**Background**
Households and campers light grills, gas stoves, candles and fires with matches or pocket lighters, which put the hand close to the flame and fail in wind. We want a refillable butane utility lighter with a long rigid barrel and a wind-resistant flame, for supermarkets and camping shops.

**Goals**
- Works in one hand, without batteries.
- Lights, and stays lit, in a 3 m/s wind.
- Flame at least 90 mm beyond the handle; barrel no more than 12 mm across, to enter candle jars and grill bars.
- At least 300 lights of five seconds per fill at a medium flame.
- The user can see the fuel level, set the flame and hang the lighter on a 3 mm hook.
- Trigger pull no more than 30 N. A child-resistant lock takes no more than 20 N to release and resets itself.

**Constraints**
- 2,000,000 a year; factory cost no more than USD 0.90.
- Fits a 280 x 50 x 26 mm tray pocket; no more than 70 g empty.
- Meets ISO 22702 and the child-panel test of 16 CFR 1212.
- The fuel reaches about 6 bar at 55 °C; the tank must hold twice that, 12 bar.
- Use from -10 to 55 °C; survives a 1.5 m drop.
- The locked trigger withstands a 100 N pull without releasing gas. The barrel's tip withstands 20 N sideways.
- Refills from standard cans with a stem of 2.7 to 3 mm.
- We mould plastics and run assembly, gas filling and flame testing. Regular suppliers offer die casting, extrusion, stamping, deep drawing, turning, tube work, plating, springs, rubber, glass, ceramics, printing and standard lighter components.

---

Positions are in mm. z runs along the barrel's axis from the handle's base, x points to the thumb's side, and the front is -y.

**What the brief asks in numbers**

- Fuel: I take 2 mg/s as a medium flame, about 90 W. 300 x 5 s x 2 mg/s = 3.0 g. At 0.57 g/ml and 85% fill that needs 6.2 ml.
- Tip: 20 N acts 105 mm beyond the handle's nose, so the barrel carries 2,100 N·mm there.
- Lock: 100 N must end in the handle, not in the valve.
- Tank: 12 bar is 1.2 N/mm².

**Decisions**

1. **Igniter above the tank.** No battery means a piezo igniter. The standard telescoping type is 6 x 6 x 32.8 mm and needs a straight push, so the trigger slides 4.5 mm toward the base. Beside the tank, the igniter would take about 8 mm of its width: 8 x 11.6 x 41 = 3.8 ml of 7.8 ml. The remaining 4.0 ml gives some 190 lights. A grip 8 mm wider would restore them, but thumb and finger work on opposite edges and would have to span 42 mm instead of 34. So the igniter stands above the tank at x = -14.5, and the valve takes the barrel's axis.

2. **A clear tank with a tie across it.** A metal can would need a separate sight glass. Moulded SAN shows the fuel through a slit in the handle and suits the cost aim. The 20 mm thick handle asks for a flat oval, 28.8 x 14.8 mm, with 1.6 mm walls. Pressure bends its 14 mm flats: with fixed edges, 1.2 x 14²/12 over 1.6²/6 gives 46 MPa, and the round ends yield and add to that. A 1 mm web ties the flats together. It carries 1.2 x (24.6 - 2 x 5.8)/1 = 16 MPa. Its roots have R3.

3. **Gas before spark from one pull.** A second button for gas would occupy the thumb, which the lock needs. Instead, a ramp on the trigger turns an L-shaped lever, whose fork lifts the valve stem. The 6 mm fork arm turns 18° and rises 1.85 mm; less 0.65 mm of play, the stem lifts 1.2 mm. The ramp starts at 45° and steepens to 24° off the stroke, so most of the fork's rise comes early. With play and flex I expect gas at about 2.5 mm of travel, and the spark at about 80% of the stroke, 3.6 mm.

4. **A valve that closes against its own gas.** The stem is sealed in a 2.6 mm guide. Full pressure there pushes 5.3 mm² x 1.2 = 6.4 N. The spring gives 7.5 N shut and 9.5 N open.

5. **Flame setting by squeezing a pad.** Fuel passes a 0.4 mm microporous pad. The valve body turns 50° in an M6 x 0.5 thread, which moves it 0.07 mm and changes the squeeze. A lever in a front slot turns it, and the slot's ends are the stops.

6. **A lock that turns a corner.** The thumb's natural push is along the handle, parallel to the trigger's motion. A slider moving that way can't step out of the trigger's path. So its 3 mm travel swings a pawl, whose nose moves 4.3 mm sideways from under the trigger's lug. The lug's face leans 17°, so a locked pull passes 0.4 mm beside the pivot on the side that holds the pawl shut. A spring of 2.7 N/mm returns the slider: 7 N at rest, 15 N released.

7. **A barrel from stock tube and two short cups.** One drawn barrel would be 138 mm deep at about 10 mm across, with many draws. The cost aim favours 9 x 0.4 mm stainless tube, with a 22 mm sleeve and a 21 mm shroud drawn from thin steel. At the nose the tube sees 2,100/22.3 = 94 MPa. It weighs about 10 g; a 0.8 mm wall would nearly double that.

8. **A flame that wind can't lift.** A plain gas jet gives a soft flame that wind blows away. Here a 0.08 mm jet draws air into a brass burner, and the mixture burns inside the shroud. A 0.6 mm cross hole feeds a slow pilot flame in a ceramic cup, which anchors the main one.

9. **The barrel as return wire.** One lead runs to the jet; the other is pinched against the tube. The spark jumps 2.5 mm from the burner's rim to a tab in the shroud's mouth. The ceramic insulates the burner from the steel around it.

10. **A handle without screws on its face.** Two ABS shells with 1.5 mm walls meet on five pegs, a stepped rim and a tongue in the finger guard. Two screws enter from the back. A snapped collar hoops the nose round the barrel. The heel has a 7.4 x 4 mm eye for the hook.

**How the pieces are made**

- Shells (ABS), collar (PP), trigger, levers, slider and pawl (acetal): multi-cavity injection moulding, with draft and cored thick places.
- Tank and head (SAN): moulded, tapped and welded ultrasonically, which needs one resin for both and a small ridge to melt.
- Valve body, seat, stem and burner: free-cutting brass from automatics.
- Metering disc: stamped brass. Stem plug: moulded nitrile.
- Springs: coiled stainless wire.
- Wand: cut from tube and drilled. Sleeve and shroud: drawn DC01, pierced, chrome plated, then closed in place.
- Bought: igniter, jet with lead, return lead, insulator, refill valve, pad, feed tube, hose, three O-rings, two screws.

**Order of assembly**

1. Push the feed tube into the head, weld head to tank and screw in the refill valve.
2. Lay disc and pad in the well. Build the valve and screw it in.
3. Fill, leak-test and set the flow. Then press on the flame lever and hook in the gas lever.
4. Join jet, hose, insulator and burner. Add the sleeve, thread the hose through the wand, roll the sleeve and close the shroud on it.
5. Lay tank and barrel in the back shell, press leads and hose into their clips and push the hose on the stem.
6. Add igniter with trigger, plug in the leads, then add slider with spring, and pawl.
7. Press on the front shell, with the flame knob through its hole. Drive the screws, then snap on the collar over the barrel.
8. Test the flame.

**Check against the brief**

- One hand, no battery: met.
- 3 m/s wind: to be tested.
- Reach: met, 103 mm. Barrel: met, 10.5 mm at the shroud.
- Lights per fill: 7.8 x 0.85 x 0.57 = 3.8 g, or 380 at 2 mg/s; flow to be tested.
- Visible fuel: met, by a 24 x 3.5 mm slit. 3 mm hook: met, the eye is 4 mm across.
- Adjustable flame: the lever turns the valve, but how far 0.07 mm of squeeze changes the flow is to be measured.
- Trigger: 18 N for the igniter plus at most 9.5 x 6/11 = 5 N for the valve; with friction I expect 24 to 27 N. To be tested.
- Lock release: the spring takes 15 N; with friction, to be tested. It resets itself: met, with 7 N left in the spring at rest.
- Yearly volume: the processes suit it, but cavities, cycle times and assembly stations are still to be worked out.
- Tray: met, 252 x 44 x 23.2 mm over slider and flame knob.
- Mass: about 60 g, to be weighed.
- Cost: not costed; parts and labour must be priced against USD 0.90 before release. Stock tube, short draws, the moulded tank and standard bought parts serve it.
- ISO 22702, child panel, 1.5 m drop and the milder range up to 55 °C: to be tested.
- Use at -10 °C: missed when the lighter itself is that cold, because butane then has only some 0.7 bar absolute, less than the air's 1 bar, and no gas leaves the jet. Before release, the buyer must agree that the lighter may be warmed in a pocket first: fuel with more propane would pass 6 bar at 55 °C, and the first refill from a standard butane can would undo its gain.
- 12 bar: 16 MPa in the web and about 25 MPa in the head's plate; burst test to come.
- Locked pull: the lug's gap lifts the fork about 0.3 mm, less than its 0.65 mm of play, so no gas flows unless the pawl's play and the flex at 100 N add 0.6 mm of trigger travel. At 100 N the lug sees about 28 MPa and the pawl's peg 24 MPa; the whole path is to be tested.
- Tip load: the tube holds, at 94 MPa against about 205 MPa yield for annealed 304. The plastic nose takes about 20 x 135/30 = 90 N at its mouth, and the shroud's rolled joint 20 x 21 = 420 N·mm; both are to be tested.
- Can stem: met, 3.1 mm port.

Still open: at the tolerances gas may open as late as 3.3 mm, close to the spark. The spark gap may vary from 2.2 to 2.8 mm. Lighting must be tried at these limits, and if it fails, the ramp must lift sooner or the gap be held closer. The flame drifts with temperature, because the fuel's pressure changes and the pad's squeeze is set through a plastic well. Its height must be measured up to 55 °C, and the slot's high-flame end moved in if it grows too tall.

design.py (build123d, millimetres) builds the pieces and their assembly, and ends with product, the parts list, where each made piece names the folder of its shop programs. Its other words: bodies: what moves as one, the first standing still; joins: how the copies of a body hold; joints: a tree, each at 0 in the pose drawn; after: joints that move first; holds_by: the pair that keeps a setting, or hand, or load; flexible: thin and springy; stops: copies that meet at the end of a range; loops: pins that close a linkage; followers: pushed along until they touch; springs: their two ends; cables: drawn only; order: each copy with the way it comes from, and how far; show: about six seconds of the product at work; stands: false if it is held, hung or bolted down; along: threaded on before the wire is fixed; tube: a soft hose that may be pinched shut; yearly: how many are made in a year; spec: the ratings, loads, sizes and flows of such a product. Part 1 of 2:

FILE: design.py
"""Wind-resistant butane utility lighter. Pieces are drawn where they stand: the wand's axis is z, the shells part at y = 0."""
from functools import cache
from itertools import pairwise
from math import atan, cos, degrees, radians, sin, tan

from build123d import *


# Handle rows: z, left edge, right edge, half thickness, how far the left side slims into the guard. Thickness
HANDLE = [(0, -16, -9, 2.5, 0), (0.7, -18.8, -4.2, 4.6, 0), (2.2, -21.4, 0.8, 6.6, 0), (4.6, -23.1, 5, 8.2, 0), (8, -23.7, 7.4, 9.2, 0),
          (13, -23.8, 8.4, 9.7, 0), (20, -23.9, 8.8, 9.9, 0), (30, -24.1, 9.4, 10, 0), (40, -24.2, 9.8, 10, 0), (50, -24.3, 10.1, 10, 0),
          (59, -24.4, 10.3, 10, 0), (67, -24.4, 10.3, 10, 0), (73, -24.6, 10.2, 10, 0), (78, -25.8, 10.2, 10, 0.1), (83, -28.5, 10.1, 10, 0.3),
          (88, -30.5, 10, 10, 0.5), (94, -31.4, 9.8, 10, 0.6), (100, -31.4, 9.6, 9.9, 0.6), (106, -30.4, 9.3, 9.7, 0.6), (111, -28.1, 9.1, 9.4, 0.6),
          (115.5, -24.4, 8.8, 9.1, 0.6), (119, -20.4, 8.5, 8.7, 0.6), (122.5, -14.5, 8.3, 8.3, 0.5), (126.5, -10.5, 8.1, 7.9, 0.4),
          (132, -8.5, 7.8, 7.5, 0.3)]
WALL, RIB, DRAFT, PLAY, TIGHT, BRASS_TIGHT = 1.5, 1, 1, 0.2, 0.05, 0.025
OPENING = [(-6.2, 91), (-6.2, 98), (-6.2, 106), (-6.3, 113), (-7.3, 117.2), (-10.6, 119.1), (-15.5, 117.1), (-20, 114.1), (-24, 109.6),
           (-26.5, 104.4), (-27.3, 98), (-26.9, 91.5), (-25.5, 85.8), (-22, 83), (-16.5, 82.6), (-11.5, 82.8), (-7.5, 85.3)]
GUARD_GROOVE, GUARD_GROOVE_W = [(-28.2, 87), (-27.8, 106.5), (-15, 119.2)], 1.2
RIM_LIP, RIM_LIP_H, RIM_RUNS = (1.1, 1.75), 1, [(-30, -20, 12, 61), (0, 12, 24, 61), (0, 12, 102, 126)]  # runs: left, right, foot, top
SEAM_Z, SEAM_TILT = 127.8, 20.5
EYE, EYE_SIZE, EYE_TILT = (-18.5, 5.3), (3.7, 2), -40
WINDOW, WINDOW_SIZE = (-10, 27), (24, 3.5)
FLAME_Z, FLAME_SLOT, FLAME_ARM, FLAME_SET, FLAME_RANGE, KNOB_R, KNOB_D = 58, (11.8, 2), (3, 1.5), -16, (-7, 43.2), 12, 3.6
PEGS, PEG_D, PEG_L, BOSS_D = [(-14.2, 8.5), (-21.3, 66.5), (7, 65.5)], 3, 2.6, 5.2
SCREWS, SCREW_SEAT = [(1.6, 7.4), (5.6, 106.5)], 4
NOSE_D, NOSE_Z, CATCH_R, CATCH_W, CATCH_Z, KEY_Z, KEY_D = 10.8, (124, 147), 6.3, 5, (134, 136.5), 117, 3
# Collar rows: z, left edge, radius
COLLAR = [(121.5, -16.5, 7.9), (124.5, -12.4, 7.7), (127.5, -9.3, 7.5), (131, -7.8, 7.3), (135, -7.2, 7.1), (139.5, -6.9, 6.9), (144, -6.7, 6.7),
          (148.6, -6.4, 6.4)]
COLLAR_TOE = -13.4

# Wand, shroud and burner
WAND_D, WAND_WALL, WAND_Z, SLIP = 9, 0.4, (113.5, 230.5), 0.1
SLEEVE_T, SLEEVE_R, LIP_D, NECK_DEPTH, NECK_SLOPE = 0.25, 0.9, 7.4, 0.4, 4
SLEEVE_D, SLEEVE_Z, UPPER_KEY_Z = WAND_D + SLIP + 2 * SLEEVE_T, (214, 236), sum(WAND_Z) - KEY_Z
SHROUD_T, SHROUD_Z, SHROUD_R, MOUTH_D, TAB_W, TAB_TIP = 0.4, (WAND_Z[1] + SLEEVE_T, 252), 2, 6.2, 1.2, 1.2
SHROUD_D, HOLE_Z, HOLE_D = SLEEVE_D + SLIP + 2 * SHROUD_T, 233.8, 2.4
VENT_Z, VENT_SIZE, VENT_TILT, VENT_ANGLE = 237.4, (3.4, 1), 20, 45
SLIT_Z, SLIT_SIZE, SLITS = 243.5, (8.5, 0.8), 6
SPARK_GAP, BURNER_D, SHANK_D, MIXER_D, PORT_D, INTAKE_Z, INTAKE_D, PILOT_Z, PILOT_D = 2.5, 4, 2.8, 2, 1.6, 235.3, 1.6, 245.3, 0.6
INSULATOR_Z, SKIRT_D, JET_SEAT, GALLERY_D, AIR_Z, AIR_D, CUP_D, CUP_FLOOR = (225, 248.5), 6.3, 231, (4.1, 5.5), 240, 2, 5.7, 243.5
BURNER_FOOT, BURNER_TOP, JET_FLANGE, LEAD_R = JET_SEAT + 0.3, SHROUD_Z[1] - SHROUD_T - SPARK_GAP, JET_SEAT - 0.8, 2.1
HOSE_D, HOSE_BORE, HOSE_OPEN, HOSE_Y, SPIGOT_D, BARB_D, BARB_L, LEAD_D = 2.5, 1.2, 0.5, 4.4, 1.6, 1.8, 3, 1

# Trigger, igniter and gas lever
STROKE, TRIGGER_X, TRIGGER_FOOT, TRIGGER_STOP, TRIGGER_HALF, TRIGGER_RIM, WEB_HALF = 4.5, (-22.2, -3), 80, 102, 4.3, 0.4, 2
TAIL_TOP = TRIGGER_STOP + 2 * STROKE
IGNITER_X, IGNITER_Z, CASE_W, CASE_TOP, PLUNGER_W, PLUNGER_FOOT = -14.5, (57.5, 90), 6, 75, 4.6, 70
TERMINALS = [(IGNITER_X + CASE_W / 2 + 1, 1.8, z) for z in (69.5, 67)]
LEVER, LEVER_TIP, TIP_R, FORK_R, HUB_R, LEVER_HALF, LEVER_TURN = (-6, 63), (-3.8, 74), 1.1, 0.9, 2.8, 2.2, 18
CRADLE_Z, RAMP_X, RAMP_ANGLE, FORK_PLAY = (61.5, 71), (-6.7, -5.5, -2.5), 45, 0.65  # ramp: root, knee, toe

# Safety lock
SLIDER_X, SLIDER_Z, SLIDER_PEAK, SLIDER_HALF = 9.5, (73, 86), (12.6, 78.3), 2.8
SLIDER_TRAVEL, TRACK_X, NECK_Z, NECK_HALF, ROD_D = 3, 7.9, (76, 82), 1.5, 1.9
PAWL, PAWL_TOP, PAWL_ARM, LUG_X, LUG_TILT, LUG_GAP = (0.4, 84), (2.8, 90.5), 4.6, (0.8, 3.8), 17, 0.4
PAWL_BALL, PAWL_TURN = (PAWL[0] + PAWL_ARM, PAWL[1] - SLIDER_TRAVEL / 2), 2 * degrees(atan(SLIDER_TRAVEL / 2 / PAWL_ARM))
LOCK_SPRING, LOCK_SEAT = dict(wire=0.55, outer=3.4, active_coils=13, free_length=15.7, fitted_length=13), (6, 85.5)  # 7 to 15 N
LOCK_ROOF = LOCK_SEAT[1] + LOCK_SPRING["fitted_length"]
HOSE_CLIPS, CLIP_W = [(4.2, PAWL[1]), (-0.35, LOCK_ROOF + 0.6)], HOSE_D - PLAY

# Tank and valve
TANK_Z, TANK_SPAN, TANK_R, TANK_WALL, TANK_DRAFT, HEAD_TOP, TANK_PLAY = (11.5, 54.2), 14, 7.4, 1.6, 0.8, 56, 0.3
WEB_TOP, WEB_R, RIDGE_H, RIDGE_W = 50, 3, 0.4, 0.6
REFILL_X, REFILL_D, REFILL_FOOT, REFILL_BOSS, REFILL_THREAD = -TANK_SPAN / 2, 5, 2.7, 8.2, (3.3, 9.2)
REFILL_TAP, REFILL_STEP, REFILL_BORE, REFILL_RING, REFILL_RING_Z = 9.8, 10.6, 3.8, (2.5, 0.8), 12.2
THREAD_D, PITCH, THREAD_Z, TAP_END = 6, 0.5, (42, HEAD_TOP + 0.3), 41.3
WELL_D, WELL_STEP, WELL_FLOOR, WELL_FOOT, FEED_D, FEED_SEAT = 4.6, 40.4, 36.8, 33.4, 2.5, 35.6
DISC_D, DISC_T, PAD_D, PAD_T, PAD_SQUEEZED = 4, 0.4, 3.6, 0.4, 0.26
SEAT_Z, SEAT_D, SEAT_COLLAR, SEAT_HOLE = (WELL_FLOOR + DISC_T + PAD_SQUEEZED, 44.8), WELL_D - PLAY, 4.8, 0.8
GROOVE_D, GROOVE_W, LAND = 3, 1.4, 0.6
BODY_Z, KNURL_D, BORE_D, BORE_TOP, GUIDE_D, GUIDE_MOUTH, GUIDE_LEAD, RING_D = (THREAD_Z[0], 60.2), 5.2, 4.4, 55.8, 2.6, 3, 30, 8.4
STEM_Z, STEM_D, STEM_BORE, STEM_NECK, STEM_LIFT, STEM_STEP, STEM_SHANK = (45.6, 68.4), 3, 0.9, 60.6, 1.2, 54.2, GUIDE_D - SLIP
STEM_HEAD, HOSE_FOOT = LEVER[1] + FORK_R + FORK_PLAY, STEM_Z[1] - BARB_L
STEM_GROOVE, STEM_RING, CROSS_Z, CROSS_D, SOCKET_D, SOCKET_L, PLUG_DENT = (57.2, 58), (1.6, 0.6), 47.6, 0.8, 1.5, 1.4, 0.15
VALVE_SPRING = dict(wire=0.5, outer=4.2, active_coils=6.5, free_length=11.5, fitted_length=7)  # 7.5 N shut; 12 bar on the stem gives 6.4
VALVE_SEAT = BORE_TOP - VALVE_SPRING["fitted_length"]


def turned(points):
    """A solid of revolution about z, from its (radius, z) corners."""
    with BuildPart() as part:
        with BuildSketch(Plane.XZ):
            Polygon(*points, align=None)
        revolve(axis=Axis.Z)
    return part.part


def tube(outer, inner, z0, z1):
    return turned([(inner / 2, z0), (outer / 2, z0), (outer / 2, z1), (inner / 2, z1)])


def rib(x0, x1, z0, z1, crest=0, draft=0.6):
    """A drafted block that rises from the front wall; crest is its distance from the parting."""
    with BuildPart() as part:
        with BuildSketch(Plane.XZ.offset(crest)):
            Polygon((x0, z0), (x1, z0), (x1, z1), (x0, z1), align=None)
        extrude(amount=12 - crest, taper=-draft)
    return part.part


def notch(x0, x1, z0, z1, depth):
    """A drafted block that stands on the parting."""
    with BuildPart() as part:
        with BuildSketch(Plane.XZ):
            Polygon((x0, z0), (x1, z0), (x1, z1), (x0, z1), align=None)
        extrude(amount=depth, taper=DRAFT)
    return part.part


def pin(at, d, near, far, draft=0):
    """A round feature at (x, z), from near to far in front of the parting; draft widens it on the way."""
    plane, length = Plane((at[0], -near, at[1]), (1, 0, 0), (0, -1, 0)), far - near
    return Solid.make_cone(d / 2, d / 2 + length * tan(radians(draft)), length, plane) if draft else Solid.make_cylinder(d / 2, length, plane)


def handle_body(wall=0):
    """The front half of the handle, lofted through its rows; with a wall, the room inside it."""
    sections = []
    for z, left, right, half, slim in HANDLE:
        z, half = z + wall * (1 - z / 66), half * (1 - wall / 10)
        left, right = (x - wall * (x + 7) / 17 for x in (left, right))
        width, lean = right - left, 0.05 * half
        poles = [(left, 0), (left + lean, (1.05 - 0.45 * slim) * half), (left + (0.08 + 0.17 * slim) * width, (1.07 + 0.1 * slim) * half),
                 (right - 0.08 * width, 1.07 * half), (right - lean, 1.05 * half), (right, 0)]
        crown = Edge.make_bezier(*[(x, -y, z) for x, y in poles])
        sections.append(Wire([crown, Edge.make_line(crown @ 1, crown @ 0)]))
    return Solid.make_loft(sections)


def seam(drop=0):
    """The slanted plane between shells and collar."""
    return Plane.XY.offset(SEAM_Z - drop).rotated((0, -SEAM_TILT, 0))


def above_seam(drop=0):
    return Pos(0, 0, SEAM_Z - drop) * Rot(0, -SEAM_TILT, 0) * rib(-35, 35, 0, 40)


def nose(play=0):
    """The tapered spigot that both shells form round the wand"""
    (foot, top), r = NOSE_Z, NOSE_D / 2 + play
    return turned([(0, foot), (r + 0.28, foot), (r, top + play), (0, top + play)])


def catch():
    """The barb on the back of the nose that the collar snaps over"""
    (foot, top), root = CATCH_Z, NOSE_D / 2
    return turned([(root, foot), (CATCH_R, foot), (CATCH_R, foot + 0.5), (root, top)]) & rib(-CATCH_W / 2, CATCH_W / 2, *NOSE_Z)


def tank_body(inset=0, foot=TANK_Z[0], top=TANK_Z[1]):
    """The tank's drafted oval, inset from its outside."""
    with BuildPart() as part:
        with BuildSketch(Plane.XY.offset(top)):
            with Locations((-TANK_SPAN / 2, 0)):
                SlotCenterToCenter(TANK_SPAN, 2 * (TANK_R - inset))
        extrude(amount=top - foot, dir=(0, 0, -1), taper=TANK_DRAFT)
    return part.part


@cache
def shell_outside(front):
    """A shell as a solid, with its openings. Both are drawn on the front side."""
    with BuildPart() as part:
        add(handle_body())
        add(above_seam(), mode=Mode.SUBTRACT)
        for depth, flare in ((-1, 0.995), (11, 1.05)):
            with BuildSketch(Plane.XZ.offset(depth)):
                with BuildLine():
                    Spline(*[(-17 + (x + 17) * flare, 100 + (z - 100) * flare) for x, z in OPENING], periodic=True)
                make_face()
        loft(mode=Mode.SUBTRACT)
        fillet(part.edges(Select.LAST).sort_by(Axis.Y)[0], 1.8)
        add(nose().split(Plane.XZ))
        add(rib(-8, 8, NOSE_Z[1], NOSE_Z[1] + 5, draft=3), mode=Mode.SUBTRACT)
        for depth, grow in ((-1, -0.05), (11, 0.5)):  # hanging eye
            with BuildSketch(Plane.XZ.offset(depth)):
                with Locations(EYE):
                    Ellipse(EYE_SIZE[0] + grow, EYE_SIZE[1] + grow, rotation=EYE_TILT)
        loft(mode=Mode.SUBTRACT)
        add(rib(SLIDER_X, 14, SLIDER_Z[0] - PLAY, 110, -1), mode=Mode.SUBTRACT)  # flat for the slider
        if front:
            with BuildSketch(Plane.XZ.offset(7.5)):
                with Locations(WINDOW):
                    SlotOverall(WINDOW_SIZE[0] - PLAY, WINDOW_SIZE[1] - PLAY, rotation=90)
            with BuildSketch(Plane.XZ.offset(5.5)):
                with Locations((0, FLAME_Z)):
                    RectangleRounded(FLAME_SLOT[0] - PLAY, FLAME_SLOT[1], 0.3)
            extrude(amount=6, taper=-3, mode=Mode.SUBTRACT)
            add(pin((KNOB_R * sin(radians(FLAME_SET)), FLAME_Z), KNOB_D + PLAY, 7, 12, 3), mode=Mode.SUBTRACT)  # lets the knob through
        else:
            add(catch())
            add([pin(at, 4.6, SCREW_SEAT, 12, DRAFT) for at in SCREWS], mode=Mode.SUBTRACT)
    return part.part


def peg_places():
    """Each peg between the shells, and how far its bosses stay from the parting; the last two carry gas lever and pawl."""
    return [*[(at, 0) for at in PEGS], (LEVER, LEVER_HALF + PLAY), (PAWL, WEB_HALF + PLAY)]


def rim_strip(outer, inner, height):
    """A strip of the wall between two depths from the outside, along the long edges"""
    with BuildPart() as part:
        with BuildSketch(Plane.XZ):
            for depth, mode in ((outer, Mode.ADD), (inner, Mode.SUBTRACT)):
                parting = handle_body(depth).faces().sort_by(SortBy.AREA)[-2]
                add(Face(Plane.XZ.to_local_coords(parting.outer_wire())), mode=mode)
        extrude(amount=height)
    return Part() + [part.part & rib(*run, -2, 0) for run in RIM_RUNS]


def guard_strip(start, end, width, height):
    """A length of the groove that cores the guard"""
    with BuildPart() as part:
        with BuildSketch(Plane.XZ):
            with BuildLine(mode=Mode.PRIVATE):
                groove = ThreePointArc(*GUARD_GROOVE)
            SlotArc(groove.edge().trim(start, end), width)
        extrude(amount=height)
    return part.part


@cache
def shell_room(front):
    """The hollow of a shell, less its ribs and bosses"""
    left, right = TRIGGER_X
    with BuildPart() as cradle:
        add([rib(-26, 12, 49, 49 + RIB), rib(-15, 12, TANK_Z[0] - TANK_PLAY - RIB, TANK_Z[0] - TANK_PLAY)])
        add([tank_body(-0.1), Pos(REFILL_X, 0) * tube(REFILL_BOSS + 0.4, 0, 9, 13)], mode=Mode.SUBTRACT)
        add([rib(-26, IGNITER_X + 4.5, z, z + RIB) for z in CRADLE_Z])
        add([rib(IGNITER_X + x - 0.7, IGNITER_X + x + 0.7, 57, CRADLE_Z[0] + RIB / 2) for x in (-1.8, 1.8)])  # gussets of the seat
        add(notch(IGNITER_X - CASE_W / 2 - 0.15, IGNITER_X + CASE_W / 2 + 0.15, 56, CASE_TOP, CASE_W / 2 + 0.1), mode=Mode.SUBTRACT)
        add(rib(-26, -7.2, HEAD_TOP, IGNITER_Z[0]))  # seats the igniter, and holds the tank down against the gas lever
    with BuildPart() as part:
        add(handle_body(WALL))
        with BuildSketch(Plane.XZ):  # wall round the finger opening
            Polygon((-40, 81), (-4.7, 81), (-4.7, 118), (-7.5, 120.8), (-10.5, 120.8), (-10.5, 140), (-40, 140), align=None)
            fillet(vertices().group_by(Axis.Y)[0].sort_by(Axis.X)[-1], 7.5)
        with BuildSketch(Plane.XZ):  # wall round the eye
            with Locations(Location(EYE, EYE_TILT) * Pos(0, -3)):
                RectangleRounded(2 * EYE_SIZE[0] + 3, 2 * EYE_SIZE[1] + 9, 3)
        extrude(amount=12, taper=-DRAFT, mode=Mode.SUBTRACT)
        add(above_seam(WALL), mode=Mode.SUBTRACT)
        add(cradle.part, mode=Mode.SUBTRACT)
        add([rib(right + PLAY, right + PLAY + 1.3, 78, WAND_Z[0] - 1, WEB_HALF + PLAY),  # trigger guide
             rib(REFILL_X - 4, REFILL_X + 4, -1, REFILL_FOOT - TANK_PLAY),  # backs the refill valve
             rib(TRACK_X, 12, 69.5, 93.5),  # slider track
             rib(LOCK_SEAT[0] - 1.8, 12, LOCK_ROOF + (PLAY if front else 0), LOCK_ROOF + 1.2),  # the front one closes clear of the spring
             rib(-8, 12, WAND_Z[0] - 1.5, WAND_Z[0] - 0.3), rib(-8, 12, KEY_Z - WALL / 2, KEY_Z + WALL / 2),  # the wand's stop and cradle
             *[pin(at, 6.8, 0, 12, DRAFT) for at in SCREWS],
             *[pin(at, BOSS_D if front or at == PAWL else BOSS_D - 0.8, crest, 12, 0.6) for at, crest in peg_places()]], mode=Mode.SUBTRACT)
        add([notch(left - PLAY, right + PLAY / 2, TRIGGER_FOOT - STROKE - PLAY, TRIGGER_STOP, TRIGGER_HALF + PLAY),
             notch(7, 12, NECK_Z[0], NECK_Z[1] + SLIDER_TRAVEL, NECK_HALF + PLAY),
             tube(WAND_D, 0, WAND_Z[0], NOSE_Z[1] + 1), tube(WAND_D - 1.6, 0, WAND_Z[0] - 1.7, WAND_Z[0]),
             Pos(LOCK_SEAT[0], 0) * tube(ROD_D + 2 * PLAY, 0, LOCK_ROOF - 1, LOCK_ROOF + 2),
             Pos(REFILL_X, 0) * tube(REFILL_D - 1, 0, -1, 3)])
        add(pin((0, KEY_Z), KEY_D, WAND_D / 2 - 1, 12, 0.6), mode=Mode.SUBTRACT)  # keys the wand
        if front:
            add([guard_strip(0, 1, GUARD_GROOVE_W, 2), rim_strip(RIM_LIP[0] - SLIP, RIM_LIP[1] + PLAY, RIM_LIP_H + PLAY)])
            add([pin(at, 1.75, 0, 6, -0.6) for at in SCREWS])
            add(pin(PAWL, PEG_D - TIGHT, 0, WEB_HALF + PLAY + PEG_L + 0.3))
            for at, crest in peg_places()[:-1]:  # the flats of a six-sided socket give way to a peg that is off its place
                with BuildSketch(Plane.XZ):
                    with Locations(at):
                        RegularPolygon(PEG_D / 2 - TIGHT, 6, major_radius=False, rotation=30)
                extrude(amount=crest + PEG_L + 0.3)
            add([pin(at, PEG_D - PLAY, PEG_L, depth, -0.6) for at, depth in ((LEVER, 8), (PAWL, 8), (PEGS[0], 7))])  # cores the tall bosses
        else:
            add([guard_strip(*span, GUARD_GROOVE_W, 2) for span in ((0, 0.3), (0.7, 1))])
            add([pin(at, 2.5, 0, SCREW_SEAT + 1, -0.6) for at in SCREWS])
            add(rim_strip(*RIM_LIP, 5), mode=Mode.SUBTRACT)  # backs the lip
            add([rib(x + CLIP_W / 2, 12, z - RIB / 2, z + RIB / 2, SLIDER_HALF + PLAY) for x, z in HOSE_CLIPS],
                mode=Mode.SUBTRACT)  # they pinch the hose against pawl boss and trigger guide, with the leads under it
            add(notch(1.7, 3.3, WAND_Z[0] - 2, KEY_Z + 2, WAND_D / 2))  # presses the return lead on the wand
    return part.part


def shell_pegs():
    """The back shell's pegs, lip and tongue, drawn like it on the front side."""
    with BuildPart() as part:
        for at, crest in peg_places():
            add(pin(at, PEG_D, -crest - PEG_L, -crest))
            if crest:
                add(pin(at, PEG_D, -crest, crest, 0.6))
        chamfer([solid.edges().sort_by(Axis.Y)[-1] for solid in part.solids()], 0.3)
        add([rim_strip(*RIM_LIP, -RIM_LIP_H), guard_strip(0.36, 0.64, GUARD_GROOVE_W + TIGHT, -1.5)])
    return part.part


def make_front_shell():
    with BuildPart() as part:
        add(shell_outside(True))
        add(shell_room(True), mode=Mode.SUBTRACT)
    return part.part


def make_back_shell():
    with BuildPart() as part:
        add(shell_outside(False))
        add(shell_room(False), mode=Mode.SUBTRACT)
        add(shell_pegs())
        mirror(about=Plane.XZ, mode=Mode.REPLACE)
    return part.part


def collar_outside():
    with BuildPart() as part:
        for z, left, radius in COLLAR:
            with BuildSketch(Plane.XY.offset(z)):
                with Locations(((left + radius) / 2, 0)):
                    Ellipse((radius - left) / 2, radius)
        loft()
        fillet(part.edges().sort_by(Axis.Z)[-1], 0.6)
        split(bisect_by=seam())
        with BuildSketch(Plane.XY.offset(COLLAR[0][0])):  # blunts the toe
            with Locations((COLLAR_TOE + 16, 0)):
                Ellipse(16, 9)
        extrude(amount=30, mode=Mode.INTERSECT)
    return part.part


def collar_bore():
    """It passes over the shroud, and hoops the nose of both shells"""
    return nose(PLAY / 2) + tube(NOSE_D + PLAY, 0, NOSE_Z[1], COLLAR[-1][0])


def collar_window():  # takes the catch
    foot, top = CATCH_Z
    return Solid.make_box(CATCH_W + 3 * PLAY, 30, top - foot + PLAY, Plane((-CATCH_W / 2 - 1.5 * PLAY, 0, foot - PLAY)))

def make_collar():
    with BuildPart() as part:
        add(collar_outside())
        add([collar_bore(), collar_window()], mode=Mode.SUBTRACT)
    return part.part

def trigger_pockets():
    """Cored from below; the middle one takes the igniter's plunger"""
    half, seat = PLUNGER_W / 2 + 0.3, IGNITER_Z[1] - 3
    with BuildPart() as part:
        for x0, x1, top in ((-20.8, IGNITER_X - half - 1, 91), (IGNITER_X - half, IGNITER_X + half, seat), (IGNITER_X + half + 1, RAMP_X[0], 101)):
            with BuildSketch(Plane.XY.offset(TRIGGER_FOOT)):
                with Locations(((x0 + x1) / 2, 0)):
                    Rectangle(x1 - x0, 2 * (half + 0.1))
            extrude(amount=top - TRIGGER_FOOT, taper=0.7)
        with BuildSketch(Plane.XZ):
            Polygon((-11.5, 93.6), (-7, 97), (-4.6, 100.5), (-4.6, 103), (-11.5, 103), align=None)
        extrude(amount=4, both=True, mode=Mode.SUBTRACT)
        add([square_bar(PLUNGER_W - TIGHT, seat, IGNITER_Z[1]), square_bar(2.6, IGNITER_Z[1], IGNITER_Z[1] + 2)])
    return part.part


def slant(centre, distance, angle, xs):
    """The points at xs of a line that falls to the right at an angle, and passes a distance above a centre."""
    return [(x, centre[1] + distance / cos(radians(angle)) + (centre[0] - x) * tan(radians(angle))) for x in xs]


def make_trigger():
    """Its tail stays a stroke's length in the guide. The ramp lifts fast up to its knee, so that the gas is open well before the spark.
    The slants of ramp and lug's flank ease its return."""
    left, right = TRIGGER_X
    ramp, lug = slant(LEVER_TIP, TIP_R, 90 - RAMP_ANGLE, RAMP_X[1:]), slant(PAWL_TOP, TIP_R + LUG_GAP, LUG_TILT, LUG_X)
    with BuildPart() as part:
        with BuildSketch(Plane.XZ):
            with BuildLine():
                Polyline((-23.7, 90.4), (left, 90.4), (left, TRIGGER_FOOT), (right, TRIGGER_FOOT), (right, TAIL_TOP), (right - 1.1, TAIL_TOP),
                         (right - WALL, TAIL_TOP - 1), (right - WALL, TRIGGER_STOP), (-6.2, TRIGGER_STOP))
                ThreePointArc((-6.2, TRIGGER_STOP), (-11.5, 95.6), (-19, 92.7))
                ThreePointArc((-19, 92.7), (-21.3, 92.6), (-23.7, 92.8))
                ThreePointArc((-23.7, 92.8), (-24.9, 91.6), (-23.7, 90.4))
            make_face()
        extrude(amount=TRIGGER_HALF + TRIGGER_RIM, taper=DRAFT)
        chamfer(part.edges().group_by(Axis.Y)[0], 0.3)
        with BuildSketch(Plane.XZ.offset(TRIGGER_HALF)):  # the flank lies back from a rim along the finger's face
            with BuildLine():
                Polyline((-7, 99), (-7, 120), (0, 120), (0, 70), (-26, 70), (-26, 90.2), (-19, 90.2))
                ThreePointArc((-19, 90.2), (-11.5, 93), (-7, 99))
            make_face()
        extrude(amount=1, mode=Mode.SUBTRACT)
        add(rib(right - 2.5, right - 1.1, TRIGGER_FOOT + 4, TRIGGER_STOP - 1.5, WEB_HALF), mode=Mode.SUBTRACT)  # cores the back
        with BuildSketch(Plane.XZ):  # ramp for the gas lever and lug for the lock
            Polygon((RAMP_X[0], TRIGGER_FOOT), *ramp, (right + 1.1, ramp[1][1]), (right + 1.1, TRIGGER_FOOT), (right, TRIGGER_FOOT + 2), align=None)
            Polygon((right - 1, 96), (right + 1, 98), (LUG_X[0] - 1.3, 98), *lug, (LUG_X[1], 101.6), (right - 1, 105.5), align=None)
        extrude(amount=WEB_HALF)
        mirror(about=Plane.XZ)
        add(trigger_pockets(), mode=Mode.SUBTRACT)
    return part.part


def link(a, b, width):
    """A round-ended bar between two points of a sketch."""
    with BuildSketch() as sketch:
        SlotCenterPoint((Vector(a) + Vector(b)) / 2, b, width)
    return sketch.sketch


def fork_gap():
    gap = SPIGOT_D + PLAY
    with BuildPart() as part:
        with BuildSketch(Plane.XY.offset(LEVER[1])):
            with Locations((2, 0)):
                SlotCenterToCenter(5, gap)
        extrude(amount=2, both=True)
    return part.part


def make_gas_lever():
    with BuildPart() as part:
        with BuildSketch(Plane.XZ):
            add([link(LEVER, LEVER_TIP, 2), link(LEVER, (0, LEVER[1]), 1.5)])
            for at, radius in ((LEVER, HUB_R), (LEVER_TIP, TIP_R), ((0, LEVER[1]), FORK_R)):
                with Locations(at):
                    Circle(radius)
            with Locations(LEVER):
                Circle((PEG_D + 0.3) / 2, mode=Mode.SUBTRACT)
        extrude(amount=LEVER_HALF, both=True)
        add(fork_gap(), mode=Mode.SUBTRACT)
    return part.part


def make_pawl():
    with BuildPart() as part:
        with BuildSketch(Plane.XZ):
            add([link(PAWL, PAWL_TOP, 2 * TIP_R), link(PAWL, PAWL_BALL, 1.8)])
            for at, radius in ((PAWL, HUB_R), (PAWL_BALL, TIP_R)):
                with Locations(at):
                    Circle(radius)
            with Locations(PAWL):
                Circle((PEG_D + 0.3) / 2, mode=Mode.SUBTRACT)
        extrude(amount=WEB_HALF, both=True)
    return part.part


def make_slider():
    sole, flange, (low, high) = SLIDER_X + PLAY, TRACK_X - PLAY, SLIDER_Z
    jaw = PAWL_BALL[0] - 0.6
    with BuildPart() as part:
        with BuildSketch(Plane.XZ):
            with BuildLine():
                Polyline((sole + 0.9, high), (sole, high), (sole, low), (sole + 0.9, low))
                heel = ThreePointArc((sole + 0.9, low), (12, 75.5), SLIDER_PEAK)
                face = ThreePointArc(SLIDER_PEAK, (11.4, 82), (sole + 0.9, high))
            make_face()
            with Locations(*[face @ t for t in (0.15, 0.3, 0.45, 0.6)], *[heel @ t for t in (0.3, 0.5, 0.7)]):  # thumb grooves
                Circle(0.25, mode=Mode.SUBTRACT)
            Polygon((flange - 1.3, low - 1), (flange, low - 1), (flange, LOCK_SEAT[1]), (flange - 1.3, LOCK_SEAT[1]), align=None)
        extrude(amount=SLIDER_HALF, both=True)
        with BuildSketch(Plane.XZ):  # neck, and the jaws that take the pawl's ball
            Polygon((flange, NECK_Z[0]), (sole, NECK_Z[0]), (sole, NECK_Z[1]), (flange, NECK_Z[1]), align=None)
            for z0, z1 in ((PAWL_BALL[1] - 3, PAWL_BALL[1] - TIP_R - 0.1), (PAWL_BALL[1] + TIP_R + 0.1, LOCK_SEAT[1])):
                Polygon((jaw, z0), (flange, z0), (flange, z1), (jaw, z1), align=None)
        extrude(amount=NECK_HALF, both=True)
        add(Pos(LOCK_SEAT[0], 0) * tube(ROD_D, 0, LOCK_SEAT[1], LOCK_ROOF + 1))  # runs through the spring and the rib that seats it
    return part.part


def refill_bore(tapped=True):
    """The seal's bore lies behind the thread and is narrower. Its tip notches the tank's web, so that both chambers fill."""
    foot, floor, core, r = REFILL_THREAD[0], TANK_Z[0] + TANK_WALL, (REFILL_D - PITCH) / 2, REFILL_BORE / 2
    bore = turned([(0, foot), (core, foot), (core - 0.1, REFILL_STEP), (r, REFILL_STEP + 0.7), (r, floor), (r - 0.1, floor + 3), (0, floor + 3)])
    if tapped:
        bore += [tube(2 * core, 0, foot, REFILL_STEP), tube(REFILL_D, 0, foot, REFILL_TAP)]
    return Pos(REFILL_X, 0) * bore


def tank_room():
    """Two chambers, well rounded into the web that ties the flat sides against the pressure."""
    with BuildPart() as part:
        with BuildSketch(Plane.XY.offset(TANK_Z[1])):
            with Locations((REFILL_X, 0)):
                SlotCenterToCenter(TANK_SPAN, 2 * (TANK_R - TANK_WALL))
                Rectangle(RIB, 2 * TANK_R, mode=Mode.SUBTRACT)
            fillet(vertices().filter_by_position(Axis.X, REFILL_X - RIB, REFILL_X + RIB), WEB_R)
        extrude(amount=TANK_Z[1] - TANK_Z[0] - TANK_WALL, dir=(0, 0, -1), taper=TANK_DRAFT)
        fillet(part.edges().group_by(Axis.Z)[0], 1.5)
        add(tank_body(TANK_WALL, WEB_TOP))
    return part.part


def make_tank(tapped=True):
    foot, r = REFILL_THREAD[0], REFILL_BOSS / 2
    with BuildPart() as part:
        add(tank_body())
        fillet(part.edges().group_by(Axis.Z)[0], 2)
        add(Pos(REFILL_X, 0) * turned([(0, foot), (r - 0.15, foot), (r, TANK_Z[0]), (0, TANK_Z[0])]))
        add([tank_room(), refill_bore(tapped)], mode=Mode.SUBTRACT)
    return part.part


def valve_well(tapped=True):
    core, feed, floor = (THREAD_D - PITCH) / 2, (FEED_D - 2 * TIGHT) / 2, WELL_FLOOR
    with BuildPart() as part:
        add(turned([(0, WELL_FOOT), (feed, WELL_FOOT), (feed, FEED_SEAT), (feed + 0.45, FEED_SEAT), (feed + 0.45, floor), (WELL_D / 2, floor),
                    (WELL_D / 2, WELL_STEP - 0.8), (core - 0.1, WELL_STEP), (core + 0.05, HEAD_TOP), (0, HEAD_TOP)]))
        with BuildSketch(Plane.XY.offset(floor)):  # the notch leads the fuel round the disc
            SlotOverall(WELL_D - 0.1, 1.2)
        extrude(amount=-0.6)
        if tapped:
            add([tube(THREAD_D - PITCH, 0, WELL_STEP, HEAD_TOP), tube(THREAD_D, 0, TAP_END, HEAD_TOP)])
    return part.part


def weld_ridge():
    """The energy director under the head, which melts into the tank's rim"""
    with BuildPart() as part:
        for side, mode in ((1, Mode.ADD), (-1, Mode.SUBTRACT)):
            with BuildSketch(Plane.XY.offset(TANK_Z[1])):
                with Locations((REFILL_X, 0)):
                    SlotCenterToCenter(TANK_SPAN, 2 * TANK_R - TANK_WALL + side * RIDGE_W)
            extrude(amount=RIDGE_H, dir=(0, 0, -1), taper=side * 35, mode=mode)
    return part.part


def make_tank_head(tapped=True):
    rim = TANK_Z[1]
    with BuildPart() as part:
        add([tank_body(0, rim, HEAD_TOP), tank_body(TANK_WALL + 0.05, rim - 1, rim), weld_ridge()])
        add(turned([(0, WELL_FOOT), (4.2, WELL_FOOT), (4.7, rim), (0, rim)]))
        add(valve_well(tapped), mode=Mode.SUBTRACT)
    return part.part


def make_disc():
    return tube(DISC_D, 0, WELL_FLOOR, WELL_FLOOR + DISC_T)


def make_pad():  # felted to half solid as sold; the flame lever squeezes it from 38 to 20% of pores
    return tube(PAD_D, 0, WELL_FLOOR + DISC_T, WELL_FLOOR + DISC_T + PAD_T)


def make_seat():  # its O-ring is narrower than the thread that it passes
    (foot, top), r, root, spigot, collar = SEAT_Z, SEAT_D / 2, GROOVE_D / 2, (BORE_D + BRASS_TIGHT) / 2, SEAT_COLLAR / 2
    groove, shoulder = foot + LAND, BODY_Z[0]
    return turned([(SEAT_HOLE / 2, foot), (r, foot), (r, groove), (root, groove), (root, groove + GROOVE_W), (r, groove + GROOVE_W),
                   (r, shoulder - 1), (collar, shoulder - 1), (collar, shoulder), (spigot, shoulder), (spigot, top - 0.6),
                   (spigot - 0.3, top - 0.3), (1.2, top - 0.3), (0.9, top), (SEAT_HOLE / 2, top)])


def make_valve_body():  # M6 x 0.5, the head knurled for the flame lever
    (foot, top), r, crest, cone = BODY_Z, KNURL_D / 2, THREAD_D / 2, (GUIDE_MOUTH - GUIDE_D) / 2 / tan(radians(GUIDE_LEAD))
    return turned([(BORE_D / 2, foot), (crest - 0.35, foot), (crest, foot + 0.35), (crest, THREAD_Z[1]), (r, THREAD_Z[1]),
                   (r, top), (GUIDE_D / 2, top), (GUIDE_D / 2, BORE_TOP + cone), (GUIDE_MOUTH / 2, BORE_TOP), (BORE_D / 2, BORE_TOP)])


def barb(root, crest, tip):
    """The corners of a hose spigot, from the heights of its root, barb and tip."""
    return [(SPIGOT_D / 2, root), (SPIGOT_D / 2, crest), (BARB_D / 2, crest), (HOSE_BORE / 2, tip), (STEM_BORE / 2, tip)]


def make_stem():  # sealed on its slim shank, where the gas has little area to hold it open; the ring passes freely through the spring
    (foot, top), (low, high), r, shank, neck = STEM_Z, STEM_GROOVE, STEM_D / 2, STEM_SHANK / 2, SPIGOT_D / 2
    rim, root = VALVE_SPRING["outer"] / 2, STEM_RING[0] / 2
    with BuildPart() as part:
        add(turned([(SOCKET_D / 2, foot), (r, foot), (r, VALVE_SEAT - LAND), (rim, VALVE_SEAT - LAND), (rim, VALVE_SEAT), (r, VALVE_SEAT),
                    (r, STEM_STEP), (shank, STEM_STEP), (shank, low), (root, low), (root, high), (shank, high), (shank, STEM_NECK),
                    (neck, STEM_NECK), (neck, STEM_HEAD), (shank, STEM_HEAD), (shank, HOSE_FOOT), *barb(HOSE_FOOT, top - BARB_L / 2, top),
                    (STEM_BORE / 2, foot + SOCKET_L), (SOCKET_D / 2, foot + SOCKET_L)]))
        add(pin((0, CROSS_Z), CROSS_D, -2, 2), mode=Mode.SUBTRACT)
    return part.part


def make_plug():  # the spring presses its face into the seat
    face, foot, r = SEAT_Z[1] - PLUG_DENT, STEM_Z[0], SOCKET_D / 2 + 0.15
    return turned([(0, face), (STEM_D / 2, face), (STEM_D / 2, foot), (r, foot), (r, foot + 0.8), (r - 0.25, foot + 1.2), (0, foot + 1.2)])


def make_flame_lever():
    """Its ring is pressed down the valve body's knurl to the shoulder once the flow is set. Drawn pointing straight out of the slot."""
    with BuildPart() as part:
        add(tube(RING_D, 0, THREAD_Z[1], BODY_Z[1]))
        with BuildSketch(Plane.XY.offset(FLAME_Z)):
            Rectangle(FLAME_ARM[0], KNOB_R, align=(Align.CENTER, Align.MAX))
        extrude(amount=FLAME_ARM[1] / 2, both=True)
        add(tube(KNURL_D - 2 * TIGHT, 0, *BODY_Z), mode=Mode.SUBTRACT)
        chamfer(part.edges().filter_by(GeomType.CIRCLE).group_by(SortBy.RADIUS)[0].sort_by(Axis.Z)[0], 0.2)
        with BuildSketch(Plane.XY.offset(FLAME_Z)):
            with Locations((0, -KNOB_R)):
                Ellipse(KNOB_D / 2, 1.2)
            split(bisect_by=Plane.YZ)
        revolve(axis=Axis((0, 0, FLAME_Z), (0, 1, 0)))
    return part.part


def make_wand():  # a key hole near each end, so that it fits either way up
    with BuildPart() as part:
        add(tube(WAND_D, WAND_D - 2 * WAND_WALL, *WAND_Z))
        add([pin((0, z), KEY_D + PLAY, -6, 6) for z in (KEY_Z, UPPER_KEY_Z)], mode=Mode.SUBTRACT)
    return part.part


def cup(diameter, radius, foot, top, inset=0, rolled=((0, 0),)):
    """The form of a drawn cup that is open below, inset from its outside; rolled: how far its wall lies in, at heights above the foot."""
    r = diameter / 2 - inset
    with BuildPart() as part:
        add(turned([(0, foot), *[(r - depth, foot + height) for depth, height in rolled], (r, top - inset), (0, top - inset)]))
        fillet(part.edges().sort_by(Axis.Z)[-1], radius - inset)
    return part.part


def sleeve_form(inset, crimped):
    """A band at its foot grips the wand. The neck lies on the wand's end, seats the shroud, and holds the insulator up against the lip."""
    ledge, grip = SHROUD_Z[0] - SLEEVE_Z[0], SLIP / 2
    band = [(0, 0), (grip, 0.6), (grip, 2), (0, 2.4)]
    neck = [(0, ledge - inset), (NECK_DEPTH + inset / NECK_SLOPE, ledge - inset), (0, ledge + NECK_DEPTH * NECK_SLOPE)]
    return cup(SLEEVE_D, SLEEVE_R, *SLEEVE_Z, inset, band + neck if crimped else [(0, 0)])


def make_sleeve(crimped=True):
    with BuildPart() as part:
        add(sleeve_form(0, crimped))
        add([sleeve_form(SLEEVE_T, crimped), tube(LIP_D, 0, *SLEEVE_Z)], mode=Mode.SUBTRACT)
        if crimped:  # a dent at the back is driven into the wand's key hole
            floor = WAND_D / 2 - WAND_WALL
            add(pin((0, UPPER_KEY_Z), KEY_D + 2 * SLEEVE_T, -5, -floor, -25) & sleeve_form(0, crimped))
            add(pin((0, UPPER_KEY_Z), KEY_D, -5, -floor - SLEEVE_T, -25), mode=Mode.SUBTRACT)
    return part.part


def shroud_mouth():
    """The flame's opening, with the tab that the spark jumps to"""
    with BuildSketch() as sketch:
        Circle(MOUTH_D / 2)
        with Locations((0, TAB_TIP)):
            Rectangle(TAB_W, MOUTH_D, align=(Align.CENTER, Align.MIN), mode=Mode.SUBTRACT)
    return sketch.sketch


def make_shroud(crimped=True):
    """Its foot is closed into the sleeve's neck and stands on the ledge there, which sets the spark gap. Air enters by vents and slits."""
    depth = NECK_DEPTH + SLIP / 2
    rolled = [(depth, 0), (0, depth * NECK_SLOPE)] if crimped else [(0, 0)]
    with BuildPart() as part:
        add(cup(SHROUD_D, SHROUD_R, *SHROUD_Z, 0, rolled))
        add(cup(SHROUD_D, SHROUD_R, *SHROUD_Z, SHROUD_T, rolled), mode=Mode.SUBTRACT)
        with BuildSketch(Plane.XY.offset(SHROUD_Z[1])):
            add(shroud_mouth())
        extrude(amount=-1, mode=Mode.SUBTRACT)
        add(pin((0, HOLE_Z), HOLE_D, -6, 6), mode=Mode.SUBTRACT)
        with BuildSketch(*[Plane.XZ.rotated((0, 0, 360 * k / SLITS)) for k in range(SLITS // 2)]):
            with Locations((0, SLIT_Z)):
                SlotOverall(*SLIT_SIZE, rotation=90)
        for side in (-1, 1):
            with BuildSketch(Plane.XZ.rotated((0, 0, side * VENT_ANGLE))):
                with Locations((0, VENT_Z)):
                    SlotOverall(*VENT_SIZE, rotation=-side * VENT_TILT)
        extrude(amount=6, both=True, mode=Mode.SUBTRACT)
    return part.part


def make_insulator():
    """A skirt round the jet, a gallery that leads the air down past the live burner, and a cup for the pilot flame. No fit is close"""
    (foot, top), (inner, outer), lip, roof = INSULATOR_Z, GALLERY_D, SLEEVE_Z[1] - SLEEVE_T, AIR_Z + AIR_D / 2 + PLAY
    skirt, collar, neck, bore = WAND_D / 2 - WAND_WALL - PLAY, (WAND_D - SLIP) / 2, (LIP_D - PLAY) / 2, SHANK_D + SLIP
    cone = [(r, SHROUD_Z[0] + (r - (WAND_D + SLIP) / 2 + NECK_DEPTH) * NECK_SLOPE) for r in (collar - 0.25, collar)]
    with BuildPart() as part:
        add(turned([(SKIRT_D / 2, foot), (skirt, foot), (skirt, cone[0][1]), *cone, (collar, lip - 0.6), (collar - 0.6, lip), (neck, lip),
                    (neck, top), (CUP_D / 2, top), (CUP_D / 2, CUP_FLOOR), (bore / 2, CUP_FLOOR), (bore / 2, roof), (outer / 2, roof),
                    (outer / 2, JET_SEAT), (SKIRT_D / 2, JET_SEAT)]))
        with BuildSketch(Plane.XZ, Plane.YZ):  # air windows
            with Locations((0, AIR_Z)):
                Circle(AIR_D / 2)
        extrude(amount=WAND_D, both=True, mode=Mode.SUBTRACT)
        add(tube(inner, bore, INTAKE_Z + INTAKE_D / 2 + PLAY, roof))  # screens the burner from the windows
    return part.part


def make_burner():
    """A mixing tube with one main port. A small cross hole bleeds a slow ring of flame into the insulator's cup, which anchors it"""
    r, shank, bore, top = BURNER_D / 2, SHANK_D / 2, MIXER_D / 2, BURNER_TOP
    with BuildPart() as part:
        add(turned([(bore, BURNER_FOOT), (shank - 0.15, BURNER_FOOT), (shank, BURNER_FOOT + 0.4), (shank, CUP_FLOOR), (r, CUP_FLOOR),
                    (r, CUP_FLOOR + 1), (shank, CUP_FLOOR + 1), (shank, top), (PORT_D / 2, top), (PORT_D / 2, top - 0.9),
                    (bore - 0.05, top - 1), (bore - 0.05, INTAKE_Z), (bore, INTAKE_Z)]))
        add([pin((0, INTAKE_Z), INTAKE_D, -3, 3), pin((0, PILOT_Z), PILOT_D, -3, 3)], mode=Mode.SUBTRACT)
    return part.part


def make_jet():  # pressed in until its flange and the burner's collar clamp the insulator; filter and 0.08 orifice are left undrawn
    flange, r, tip = (SKIRT_D - PLAY) / 2, (MIXER_D + BRASS_TIGHT) / 2, INTAKE_Z - INTAKE_D / 2
    with BuildPart() as part:
        add(turned([(STEM_BORE / 2, tip), (0.7, tip), (r, tip - 0.7), (r, JET_SEAT), (flange, JET_SEAT), (flange, JET_FLANGE),
                    *barb(JET_FLANGE, JET_FLANGE - BARB_L / 2, JET_FLANGE - BARB_L)]))
        add(Pos(0, LEAD_R) * tube(0.4, 0, JET_FLANGE, JET_SEAT - PLAY), mode=Mode.SUBTRACT)  # the lead's core is crimped in here
    return part.part

def make_hose():
    """It lies in the back shell's clips, under the lock; its first bend gives the stem slack. Between the barbs it is drawn
    with the area that its filler cord leaves open"""
    bow, up = (STEM_Z[1] + 1, NOSE_Z[0]), (0, 0, 1)
    with BuildPart() as part:
        with BuildLine():
            Line((0, 0, HOSE_FOOT), (0, 0, bow[0]))
            for start, end in pairwise([(0, 0, bow[0]), *[(x, HOSE_Y, z) for x, z in HOSE_CLIPS], (0, 0, bow[1])]):
                Spline(start, end, tangents=(up, up))
            Line((0, 0, bow[1]), (0, 0, JET_FLANGE))
        with BuildSketch(Plane.XY.offset(HOSE_FOOT)):
            Circle(HOSE_D / 2)
            Circle(HOSE_OPEN / 2, mode=Mode.SUBTRACT)
        sweep()
        add([tube(HOSE_BORE, 0, z, z + BARB_L + 0.5) for z in (HOSE_FOOT, JET_FLANGE - BARB_L - 0.5)], mode=Mode.SUBTRACT)
    return part.part


def make_feed_tube():
    return tube(FEED_D, 1.2, TANK_Z[0] + 3, FEED_SEAT) + tube(FEED_D + 0.6, 1.2, FEED_SEAT, FEED_SEAT + 0.8)


def make_refill_valve():  # M5 x 0.5, slotted for a driver; the port takes a butane can's stem of 2.7 to 3 mm
    foot, (head, end), r, nose_r, root = REFILL_FOOT, REFILL_THREAD, REFILL_D / 2, (REFILL_BORE - PLAY) / 2, REFILL_RING[0] / 2
    low, high, top = REFILL_RING_Z - 0.55, REFILL_RING_Z + 0.55, REFILL_RING_Z + 1
    with BuildPart() as part:
        add(turned([(0, head), (0.7, head), (0.7, foot + 2.5), (1.55, foot + 2.5), (1.55, foot), (r + 0.6, foot), (r + 0.6, head), (r, head),
                    (r, end), (nose_r, end), (nose_r, low), (root, low), (root, high), (nose_r, high), (nose_r, top), (0, top)]))
        with Locations((0, 0, foot)):
            Box(REFILL_BOSS, 0.8, 0.8, mode=Mode.SUBTRACT)
    return part.part


def square_bar(width, z0, z1):
    return Solid.make_box(width, width, z1 - z0, Plane((IGNITER_X - width / 2, -width / 2, z0)))


def make_igniter_case():  # holds crystals, hammer and return spring
    with BuildPart() as part:
        add(square_bar(CASE_W, IGNITER_Z[0], CASE_TOP))
        with Locations((IGNITER_X, 0, IGNITER_Z[0])):  # end cap, caught between two ribs
            Box(CASE_W + 1.6, CASE_W, CRADLE_Z[0] - PLAY - IGNITER_Z[0], align=(Align.CENTER, Align.CENTER, Align.MIN))
        with Locations(*TERMINALS):  # insulated sockets for the leads
            Cylinder(0.9, 1, rotation=(0, 90, 0), align=(Align.CENTER, Align.CENTER, Align.MAX))
        add(square_bar(PLUNGER_W + PLAY, PLUNGER_FOOT - STROKE, CASE_TOP), mode=Mode.SUBTRACT)
    return part.part


def make_igniter_plunger():  # fitted 0.3 in, so that its spring holds the trigger on its stop
    return square_bar(PLUNGER_W, PLUNGER_FOOT, IGNITER_Z[1])


def make_spring(sizes):
    return tube(sizes["outer"], sizes["outer"] - 2 * sizes["wire"], 0, sizes["fitted_length"])


def make_o_ring(bore, cord=1):
    return Solid.make_torus((bore + cord) / 2, cord / 2)


def make_screw():
    return turned([(0, -9.5), (0.2, -9.5), (1.1, -7.7), (1.1, 0), (2.1, 0), (2.1, 1), (1.4, 1.8), (0, 1.8)])


if __name__ == "__main__":
    assembly = Compound(children=[
        Location() * make_back_shell(),  # Back shell-1
        Location() * make_front_shell(),  # Front shell-1
        Location() * make_collar(),  # Collar-1
        *[Location((x, SCREW_SEAT, z), (-90, 0, 0)) * make_screw() for x, z in SCREWS],  # Screw
        Location() * make_trigger(),  # Trigger-1
        Location() * make_igniter_case(),  # Igniter case-1
        Location() * make_igniter_plunger(),  # Igniter plunger-1
        Location() * make_gas_lever(),  # Gas lever-1
        Location() * make_slider(),  # Safety slider-1
        Location() * make_pawl(),  # Lock pawl-1
        Location((LOCK_SEAT[0], 0, LOCK_SEAT[1])) * make_spring(LOCK_SPRING),  # Lock spring-1
        Location() * make_tank(),  # Tank-1
        Location() * make_tank_head(),  # Tank head-1
        Location((REFILL_X, 0, 0)) * make_refill_valve(),  # Refill valve-1
        Location((REFILL_X, 0, REFILL_RING_Z)) * make_o_ring(*REFILL_RING),  # Refill O-ring-1
        Location() * make_feed_tube(),  # Feed tube-1
        Location() * make_disc(),  # Metering disc-1
        Location() * make_pad(),  # Metering pad-1
        Location() * make_seat(),  # Valve seat-1
        Location((0, 0, SEAT_Z[0] + LAND + GROOVE_W / 2)) * make_o_ring(GROOVE_D),  # Seat O-ring-1
        Location() * make_valve_body(),  # Valve body-1
        Location() * make_stem(),  # Valve stem-1
        Location() * make_plug(),  # Stem plug-1
        Location((0, 0, sum(STEM_GROOVE) / 2)) * make_o_ring(*STEM_RING),  # Stem O-ring-1
        Location((0, 0, VALVE_SEAT)) * make_spring(VALVE_SPRING),  # Valve spring-1
        Location((0, 0, 0), (0, 0, FLAME_SET)) * make_flame_lever(),  # Flame lever-1
        Location() * make_hose(),  # Gas hose-1
        Location() * make_wand(),  # Wand-1
        Location() * make_insulator(),  # Insulator-1
        Location() * make_burner(),  # Burner-1
        Location() * make_jet(),  # Jet-1
        Location() * make_sleeve(),  # Sleeve-1
        Location() * make_shroud(),  # Shroud-1
    ])


def made(folder, material, finish, **more):
    return {"folder": folder, "material": material, "finish": finish, **more}


def put(*copies, way=(0, 0, 1), travel=30):
    return {"put": [copy if copy[0] == "@" or copy[-1].isdigit() else copy + "-1" for copy in copies], "from": list(way), "travel": travel}


def lead(socket, side, *end):
    """An insulated lead from the igniter, through the clips under the hose, and on through further points"""
    under = HOSE_Y + (HOSE_D + LEAD_D) / 2
    rising = [*[(x + side, under, z) for x, z in HOSE_CLIPS], (0.9 + side, under - 0.4, SCREWS[1][1]), *end]
    points = [(socket, RIGHT), ((-5, under - 1, socket[2] + 1), (1, 0.3, 0.6)), *[(at, UP) for at in rising]]
    return {"d": LEAD_D, "finish": "white plastic", "through": [["frame", list(at), list(way)] for at, way in points]}


BLUE, BLACK, STEEL = "#27469f plastic", "#161616 plastic", "stainless steel 304"
IGNITER = {"bought": "piezo igniter 6 x 6 x 32.8, 15 kV, 18 N, with return spring and two lead sockets", "material": "acetal (POM)", "finish": BLACK}
FRONT, BELOW, RIGHT, UP = (0, -1, 0), (0, 0, -1), (1, 0, 0), (0, 0, 1)

product = {
    "name": "Wind-resistant butane utility lighter",
    "yearly": 2000000,
    "pieces": {
        "Back shell": made("back_shell", "ABS", BLUE),
        "Front shell": made("front_shell", "ABS", BLUE),
        "Collar": made("collar", "PP", BLACK),
        "Trigger": made("trigger", "acetal (POM)", BLACK),
        "Gas lever": made("gas_lever", "acetal (POM)", "white plastic"),
        "Safety slider": made("slider", "acetal (POM)", BLACK),
        "Lock pawl": made("pawl", "acetal (POM)", "white plastic"),
        "Lock spring": made("lock_spring", STEEL, STEEL),
        "Tank": made("tank", "SAN", "clear"),
        "Tank head": made("tank_head", "SAN", "clear"),
        "Metering disc": made("disc", "brass C260", "brass"),
        "Valve seat": made("seat", "brass C360", "brass"),
        "Valve body": made("valve_body", "brass C360", "brass",
                           threads=[{"male": True, "d": THREAD_D, "pitch": PITCH, "from": [0, 0, THREAD_Z[0]], "to": [0, 0, THREAD_Z[1]]}]),
        "Valve stem": made("stem", "brass C360", "brass"),
        "Stem plug": made("plug", "rubber NBR", "black rubber"),
        "Valve spring": made("valve_spring", STEEL, STEEL),
        "Flame lever": made("flame_lever", "acetal (POM)", BLACK),
        "Wand": made("wand", STEEL, STEEL),
        "Sleeve": made("sleeve", "steel DC01", "chrome", set=True),
        "Shroud": made("shroud", "steel DC01", "chrome", set=True),
        "Burner": made("burner", "brass C360", "brass"),
        "Screw": {"bought": "TAPPING 2.2x9.5"},
        "Seat O-ring": {"bought": "ORING 3x1", "material": "rubber NBR"},
        "Refill O-ring": {"bought": "ORING 2.5x0.8", "material": "rubber NBR"},
        "Stem O-ring": {"bought": "ORING 1.6x0.6", "material": "rubber NBR"},  # all three go in with silicone grease
        "Igniter case": {**IGNITER, "grams": 2},
        "Igniter plunger": {**IGNITER, "grams": 0.6},
        "Refill valve": {"bought": "screw-in butane lighter refill valve M5 x 0.5", "material": "brass", "finish": "brass", "grams": 1,
                         "threads": [{"male": True, "d": REFILL_D, "pitch": PITCH, "from": [0, 0, REFILL_THREAD[0]], "to": [0, 0, REFILL_THREAD[1]]}]},
        "Metering pad": {"bought": "microporous lighter metering pad 3.6 x 0.4, felted polyurethane", "material": "foam",
                         "finish": "white plastic", "grams": 0.003},
        "Insulator": {"bought": "steatite ceramic burner insulator 8.9 x 23.5", "material": "ceramic", "finish": "#e8e2d0 ceramic", "grams": 1.6},
        "Jet": {"bought": "butane jet 0.08 with filter, hose barb and crimped PTFE lead", "material": "brass", "finish": "brass", "grams": 0.4},
        "Feed tube": {"bought": "porous polyethylene feed tube 2.5 x 1.2", "material": "HDPE", "finish": "white plastic", "grams": 0.1},
        "Gas hose": {"bought": "FKM gas hose 2.5 x 1.2 with 1.1 filler cord", "material": "rubber FKM", "finish": "black rubber", "grams": 1.3,
                     "flexible": True, "tube": HOSE_D},
    },
    "bodies": {
        "frame": ["Back shell-1"],
        "trigger": ["Trigger-1", "Igniter plunger-1"],
        "gas lever": ["Gas lever-1"],
        "slider": ["Safety slider-1"],
        "pawl": ["Lock pawl-1"],
        "valve": ["Valve body-1", "Valve seat-1", "Seat O-ring-1", "Flame lever-1"],
        "stem": ["Valve stem-1", "Stem plug-1", "Stem O-ring-1"],
    },
    "joins": [
        ["Front shell-1", "Back shell-1", "press"],  # five pegs and the guard's tongue are tight; a stepped rim lines the edges up
        ["Collar-1", "Back shell-1", "snap"],
        ["Igniter plunger-1", "Trigger-1", "press"],  # the igniter's spring keeps it on the pocket's floor
        ["Tank head-1", "Tank-1", "weld"],  # ultrasonic
        ["Feed tube-1", "Tank head-1", "press"],
        ["Valve seat-1", "Valve body-1", "press"], ["Flame lever-1", "Valve body-1", "press"], ["Stem plug-1", "Valve stem-1", "press"],
        ["Jet-1", "Burner-1", "press"],
        ["Gas hose-1", "Jet-1", "press"],  # its other end grips the stem's barb likewise, and rises with the stem
        ["Sleeve-1", "Insulator-1", "crimp"], ["Sleeve-1", "Wand-1", "crimp"], ["Shroud-1", "Sleeve-1", "crimp"],
    ],
